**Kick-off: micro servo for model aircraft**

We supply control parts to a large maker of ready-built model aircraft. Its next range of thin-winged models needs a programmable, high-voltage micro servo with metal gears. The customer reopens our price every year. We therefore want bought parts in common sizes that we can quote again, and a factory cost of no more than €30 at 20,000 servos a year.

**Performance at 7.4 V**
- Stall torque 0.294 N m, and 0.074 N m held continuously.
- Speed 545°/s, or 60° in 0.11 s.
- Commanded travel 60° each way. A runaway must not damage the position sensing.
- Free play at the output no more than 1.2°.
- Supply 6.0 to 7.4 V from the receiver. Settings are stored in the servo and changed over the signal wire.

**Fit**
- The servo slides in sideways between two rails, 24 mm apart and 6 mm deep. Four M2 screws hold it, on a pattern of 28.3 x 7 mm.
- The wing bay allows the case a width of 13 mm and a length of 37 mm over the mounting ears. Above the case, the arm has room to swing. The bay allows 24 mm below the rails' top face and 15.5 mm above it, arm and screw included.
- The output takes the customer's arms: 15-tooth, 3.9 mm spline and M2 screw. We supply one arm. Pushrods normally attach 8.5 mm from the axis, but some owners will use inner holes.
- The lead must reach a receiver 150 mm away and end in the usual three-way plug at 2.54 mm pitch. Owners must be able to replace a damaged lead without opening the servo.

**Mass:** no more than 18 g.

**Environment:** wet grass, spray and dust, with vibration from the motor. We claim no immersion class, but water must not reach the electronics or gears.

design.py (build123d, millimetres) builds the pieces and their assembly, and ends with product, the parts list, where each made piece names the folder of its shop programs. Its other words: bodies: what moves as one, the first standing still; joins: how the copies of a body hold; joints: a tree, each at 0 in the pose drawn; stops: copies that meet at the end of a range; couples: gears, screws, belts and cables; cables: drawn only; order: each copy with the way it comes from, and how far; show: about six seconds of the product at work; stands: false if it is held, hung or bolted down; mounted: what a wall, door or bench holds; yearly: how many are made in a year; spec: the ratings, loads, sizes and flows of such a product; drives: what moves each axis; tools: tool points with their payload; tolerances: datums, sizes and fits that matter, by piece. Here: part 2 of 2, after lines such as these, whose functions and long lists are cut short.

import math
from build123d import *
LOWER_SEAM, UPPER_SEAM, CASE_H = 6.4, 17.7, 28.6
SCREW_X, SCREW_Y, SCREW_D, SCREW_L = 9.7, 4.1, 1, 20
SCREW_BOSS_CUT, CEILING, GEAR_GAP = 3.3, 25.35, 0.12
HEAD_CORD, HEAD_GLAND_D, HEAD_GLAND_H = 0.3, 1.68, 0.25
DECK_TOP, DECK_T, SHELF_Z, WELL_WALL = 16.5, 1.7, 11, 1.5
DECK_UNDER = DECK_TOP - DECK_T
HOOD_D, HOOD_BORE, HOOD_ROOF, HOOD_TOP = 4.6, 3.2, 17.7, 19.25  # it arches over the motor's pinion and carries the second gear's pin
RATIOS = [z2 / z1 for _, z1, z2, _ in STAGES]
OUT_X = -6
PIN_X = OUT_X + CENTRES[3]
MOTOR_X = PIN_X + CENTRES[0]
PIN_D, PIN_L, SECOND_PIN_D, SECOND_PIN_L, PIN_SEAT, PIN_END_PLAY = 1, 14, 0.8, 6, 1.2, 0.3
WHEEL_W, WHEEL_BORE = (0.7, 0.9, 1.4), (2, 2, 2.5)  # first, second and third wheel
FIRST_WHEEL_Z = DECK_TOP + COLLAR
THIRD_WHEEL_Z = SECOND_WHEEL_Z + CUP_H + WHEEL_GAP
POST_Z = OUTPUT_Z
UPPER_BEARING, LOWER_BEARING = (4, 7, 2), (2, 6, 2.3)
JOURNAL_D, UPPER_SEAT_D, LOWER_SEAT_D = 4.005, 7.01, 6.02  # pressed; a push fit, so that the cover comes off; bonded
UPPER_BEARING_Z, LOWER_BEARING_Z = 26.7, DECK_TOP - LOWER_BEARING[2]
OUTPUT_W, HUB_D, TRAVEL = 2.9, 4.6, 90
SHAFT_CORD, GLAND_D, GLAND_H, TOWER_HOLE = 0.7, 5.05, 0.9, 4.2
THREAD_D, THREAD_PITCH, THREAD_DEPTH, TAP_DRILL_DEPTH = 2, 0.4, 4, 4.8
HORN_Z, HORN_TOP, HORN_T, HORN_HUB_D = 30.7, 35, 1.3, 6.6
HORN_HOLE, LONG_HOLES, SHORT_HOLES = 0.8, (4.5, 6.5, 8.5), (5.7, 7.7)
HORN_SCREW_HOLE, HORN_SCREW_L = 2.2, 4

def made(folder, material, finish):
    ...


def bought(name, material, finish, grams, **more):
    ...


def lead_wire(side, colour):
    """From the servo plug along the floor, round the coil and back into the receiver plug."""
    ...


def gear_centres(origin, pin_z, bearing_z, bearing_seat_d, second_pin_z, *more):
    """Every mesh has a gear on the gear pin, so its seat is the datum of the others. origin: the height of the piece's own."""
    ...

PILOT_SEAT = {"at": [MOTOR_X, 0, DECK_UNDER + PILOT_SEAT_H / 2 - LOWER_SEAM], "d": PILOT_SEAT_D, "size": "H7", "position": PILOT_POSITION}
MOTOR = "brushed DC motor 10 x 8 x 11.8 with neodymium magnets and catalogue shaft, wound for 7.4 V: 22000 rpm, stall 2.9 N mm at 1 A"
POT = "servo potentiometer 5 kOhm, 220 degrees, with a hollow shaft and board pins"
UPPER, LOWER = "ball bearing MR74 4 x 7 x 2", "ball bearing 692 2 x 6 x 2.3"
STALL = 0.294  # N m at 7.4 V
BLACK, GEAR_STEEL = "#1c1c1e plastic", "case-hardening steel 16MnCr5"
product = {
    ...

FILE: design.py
    "pieces": {
        "Middle case": made("middle_case", "aluminium 6061-T6", "#d8dbdf anodised aluminium"),
        "Top cover": made("top_cover", "PA6-GF30", BLACK),
        "Bottom cover": made("bottom_cover", "PA6-GF30", BLACK),
        "Horn": made("horn", "PA6-GF30", "#f2f1ee plastic"),
        "Label": made("label", "PET", "#2c2c32 plastic"),
        "Insulator": made("insulator", "PET", "#d9a441 plastic"),
        "Seam ring": made("seam_ring", "silicone", "black rubber"),
        "Motor pinion": made("motor_pinion", "brass C360", "brass"),
        "First wheel": made("first_wheel", "brass C360", "brass"),
        "Second wheel": made("second_wheel", "alloy steel 42CrMo4", "steel"),
        "Third wheel": made("third_wheel", "alloy steel 42CrMo4", "steel"),
        "First pinion": made("first_pinion", GEAR_STEEL, "steel"),
        "Second pinion": made("second_pinion", GEAR_STEEL, "steel"),
        "Third pinion": made("third_pinion", GEAR_STEEL, "steel"),
        "Output gear": made("output_gear", GEAR_STEEL, "steel"),
        "Board": made("board", "FR4", "green plastic"),
        "Motor stator": bought(MOTOR, "steel", "zinc steel", 2.4),
        "Motor rotor": bought(MOTOR, "steel", "copper", 1.1),
        "Potentiometer body": bought(POT, "PBT-GF30", "#3f9a52 plastic", 0.2),
        "Potentiometer shaft": bought(POT, "acetal (POM)", "white plastic", 0.05),
        "Upper bearing outer ring": bought(UPPER, "bearing steel 100Cr6", "steel", 0.16),
        "Upper bearing inner ring": bought(UPPER, "bearing steel 100Cr6", "steel", 0.07),
        "Lower bearing outer ring": bought(LOWER, "bearing steel 100Cr6", "steel", 0.22),
        "Lower bearing inner ring": bought(LOWER, "bearing steel 100Cr6", "steel", 0.06),
        "Gear pin": bought(f"hardened and ground pin {PIN_D} h6 x {PIN_L}, 60 HRC", "bearing steel 100Cr6", "steel", 0.09),
        "Second gear pin": bought(f"hardened and ground pin {SECOND_PIN_D} h6 x {SECOND_PIN_L}, 60 HRC", "bearing steel 100Cr6", "steel", 0.02),
        "Case screw": {"bought": f"TAPPING {SCREW_D}x{SCREW_L}", "finish": "blackened steel"},
        "Horn screw": bought("JIS B1111 cross-recessed pan head screw M2x4, with locking patch", "steel", "nickel", 0.17, threads=[{"male": True, "d": THREAD_D, "pitch": THREAD_PITCH, "from": [0, 0, 0], "to": [0, 0, -HORN_SCREW_L]}]),
        "Screw O-ring": {"bought": f"ORING {SCREW_D}x{HEAD_CORD}", "material": "rubber NBR"},
        "Output O-ring": {"bought": f"ORING {UPPER_BEARING[0]}x{SHAFT_CORD}", "material": "rubber NBR"},
        "Socket": bought("JST ZH type side-entry header, 3 ways, 1 A", "PA6", "#eadfbc plastic", 0.12),
        "Servo plug": bought("JST ZH type plug, 3 ways, with crimped contacts", "PA6", "white plastic", 0.08),
        "Receiver plug": bought("servo receiver plug, 3 ways at 2.54, with crimped contacts", "PA6", BLACK, 0.35),
    },
    "bodies": {
        "case": ["Middle case-1"],
        "output": ["Output gear-1", "Horn-1", "Horn screw-1", "Potentiometer shaft-1", "Upper bearing inner ring-1", "Lower bearing inner ring-1"],
        "third gear": ["Third wheel-1", "Third pinion-1"],
        "second gear": ["Second wheel-1", "Second pinion-1"],
        "first gear": ["First wheel-1", "First pinion-1"],
        "rotor": ["Motor rotor-1", "Motor pinion-1"],
    },
    "joins": [
        ["Motor pinion-1", "Motor rotor-1", "press"],
        ["First wheel-1", "First pinion-1", "press"],
        ["Second wheel-1", "Second pinion-1", "press"],
        ["Third wheel-1", "Third pinion-1", "press"],
        ["Upper bearing inner ring-1", "Output gear-1", "press"],
        ["Lower bearing outer ring-1", "Middle case-1", "glue"],  # retaining compound
        ["Motor stator-1", "Middle case-1", "glue"],
        ["Potentiometer body-1", "Middle case-1", "glue"],  # epoxy all round, which fills the play of its keyed pocket
        ["Insulator-1", "Motor stator-1", "glue"],
        ["Label-1", "Top cover-1", "glue"],
        ["Socket-1", "Board-1", "solder"],
        ["Motor stator-1", "Board-1", "solder"],
        ["Potentiometer body-1", "Board-1", "solder"],
        ["Socket-1", "Bottom cover-1", "glue"],  # a bead of neutral-curing (alkoxy) silicone sealant
    ],
    "joints": [
        {"name": "output", "type": "hinge", "on": "case", "moves": "output", "at": [OUT_X, 0, UPPER_BEARING_Z], "axis": [0, 0, 1], "range": [-TRAVEL, TRAVEL]},  # from stop to stop; the controller commands 60 each way
        {"name": "third gear", "type": "hinge", "on": "case", "moves": "third gear", "at": [PIN_X, 0, THIRD_WHEEL_Z], "axis": [0, 0, 1]},
        {"name": "second gear", "type": "hinge", "on": "case", "moves": "second gear", "at": [MOTOR_X, 0, HOOD_TOP], "axis": [0, 0, 1]},
        {"name": "first gear", "type": "hinge", "on": "case", "moves": "first gear", "at": [PIN_X, 0, FIRST_WHEEL_Z], "axis": [0, 0, 1]},
        {"name": "rotor", "type": "hinge", "on": "case", "moves": "rotor", "at": [MOTOR_X, 0, DECK_UNDER], "axis": [0, 0, 1]},
    ],
    "stops": [{"joint": "output", "at": at, "between": ["Output gear-1", "Top cover-1"]} for at in (-TRAVEL, TRAVEL)],
    "couples": [
        {"follows": "third gear", "drive": "output", "ratio": -RATIOS[3], "between": ["Third pinion-1", "Output gear-1"]},
        {"follows": "second gear", "drive": "third gear", "ratio": -RATIOS[2], "between": ["Second pinion-1", "Third wheel-1"]},
        {"follows": "first gear", "drive": "second gear", "ratio": -RATIOS[1], "between": ["First pinion-1", "Second wheel-1"]},
        {"follows": "rotor", "drive": "first gear", "ratio": -RATIOS[0], "between": ["Motor pinion-1", "First wheel-1"]},
    ],
    # Stall: 2.9 N mm x 0.95 (bridge and lead) x 208 x 0.55 (gears, from rest at their worst), less 5 N mm for the seal, is 0.31 N m; a quarter of it is lasting.
    # Speed: 22000 rpm x 0.94 (drag) / 208 is 596 degrees a second; with 7 ms to run up, 60 degrees take under 0.11 s.
    "drives": [{"joint": "output", "by": ["Motor stator-1", "Motor rotor-1"], "rated": 0.074, "peak": STALL, "speed": 545, "brake": False}],
    "tools": [{"on": "Horn-1", "at": [OUT_X + LONG_HOLES[-1], 0, HORN_TOP], "payload_kg": 0.88}],  # the lasting torque as a push along the rod, 8.7 N; at stall it is 35 N
    # Rails: VBAT, 6.0 to 7.4 V and under 1 A at stall, from the receiver through the lead (black, red) and socket J1; 3.3 V, 20 mA, from regulator U2.
    # Motor: its two tabs are soldered into M1, on the H-bridge Q1 to Q6 (12 V, 1.7 A lasting). It drives, coasts, and brakes on both low sides; no state of its two lines shorts the supply, and R6 and R7 keep the low sides shut while a high side turns on.
    # The controller brakes before it reverses; a reversal from full speed would draw 1.9 A for a few milliseconds, the first of it from C1.
    # Potentiometer: its three pins are soldered into RV1, read by controller U1.
    # Commands: the white wire, through J1 and R1 to U1. There is no holding brake or stop button: cutting VBAT stops the drive.
    "cables": [lead_wire(side, colour) for side, colour in ((1, "black"), (0, "red"), (-1, "white"))],
    "order": [
        {"put": ["Middle case-1"]},
        {"put": ["Lower bearing outer ring-1", "Lower bearing inner ring-1"], "from": [0, 0, 1], "travel": 5},
        {"put": ["Gear pin-1", "Second gear pin-1"], "from": [0, 0, 1], "travel": 5},
        {"group": "motor", "steps": [
            {"put": ["Motor stator-1", "Motor rotor-1"]},  # the shaft already cut to MOTOR_SHAFT_L
            {"put": ["Motor pinion-1"], "from": [0, 0, 1], "travel": 5},
            {"put": ["Insulator-1"], "from": [0, 0, -1], "travel": 5},
        ]},
        {"put": ["@motor"], "from": [0, 0, -1], "travel": 16},
        *[step for gear in ("First", "Second", "Third") for step in (
            {"group": f"{gear} gear", "steps": [{"put": [f"{gear} pinion-1"]}, {"put": [f"{gear} wheel-1"], "from": [0, 0, -1], "travel": 4}]},
            {"put": [f"@{gear} gear"], "from": [0, 0, 1], "travel": 14},
        )],
        {"group": "output shaft", "steps": [
            {"put": ["Output gear-1"]},
            {"put": ["Upper bearing outer ring-1", "Upper bearing inner ring-1"], "from": [0, 0, 1], "travel": 8},
            {"put": ["Output O-ring-1"], "from": [0, 0, 1], "travel": 6},
        ]},
        {"put": ["@output shaft"], "from": [0, 0, 1], "travel": 20},  # its lug at mid-travel
        {"put": ["Seam ring-2"], "from": [0, 0, 1], "travel": 18},
        {"put": ["Top cover-1"], "from": [0, 0, 1], "travel": 18},
        {"put": ["Potentiometer body-1", "Potentiometer shaft-1"], "from": [0, 0, -1], "travel": 10},  # at neutral, onto the output shaft's flat, which centres it while the epoxy sets
        {"put": ["Seam ring-1"], "from": [0, 0, -1], "travel": 8},  # greased into its rebate
        {"group": "electronics", "steps": [{"put": ["Board-1"]}, {"put": ["Socket-1"], "from": [0, 0, 1], "travel": 5}]},
        {"put": ["@electronics"], "from": [0, 0, -1], "travel": 8},  # over the motor's boss and tabs and the three pins, until the socket meets the seam; then soldered from below
        {"put": ["Bottom cover-1"], "from": [0, 0, -1], "travel": 10},
        {"put": [f"Screw O-ring-{k}" for k in range(1, 5)], "from": [0, 0, -1], "travel": 4},
        {"put": [f"Case screw-{k}" for k in range(1, 5)], "from": [0, 0, -1], "travel": 23},
        {"put": ["Label-1"], "from": [0, 0, 1], "travel": 8},
        {"put": ["Horn-1"], "from": [0, 0, 1], "travel": 5},
        {"put": ["Horn screw-1"], "from": [0, 0, 1], "travel": 8},
        {"put": ["Servo plug-1", "Receiver plug-1"], "from": [0, 0, 1], "travel": 10},
    ],
    "show": [{"move": {"output": angle}, "seconds": seconds} for angle, seconds in ((60, 1), (-60, 1.4), (30, 0.9), (-85, 1.1), (85, 1.4), (0, 0.8))],
    "tolerances": {
        "Middle case": gear_centres(LOWER_SEAM, DECK_TOP - PIN_SEAT / 2, LOWER_BEARING_Z + LOWER_BEARING[2] / 2, LOWER_SEAT_D, HOOD_TOP - PIN_SEAT / 2, PILOT_SEAT),
        "Top cover": gear_centres(UPPER_SEAM, CEILING + PIN_SEAT / 2, UPPER_BEARING_Z + UPPER_BEARING[2] / 2, UPPER_SEAT_D, POST_Z + PIN_SEAT / 2),
        "Third wheel": {"features": [{"at": [0, 0, WHEEL_W[2] / 2], "d": WHEEL_BORE[2], "size": "H7"}]},  # as hardened
    },
    "stands": False,
    "mounted": ["Top cover-1"],
    "spec": {"grams": 18, "volts": 7.4, "loads": [{"joint": "output", "newton_metres": STALL}]},
}
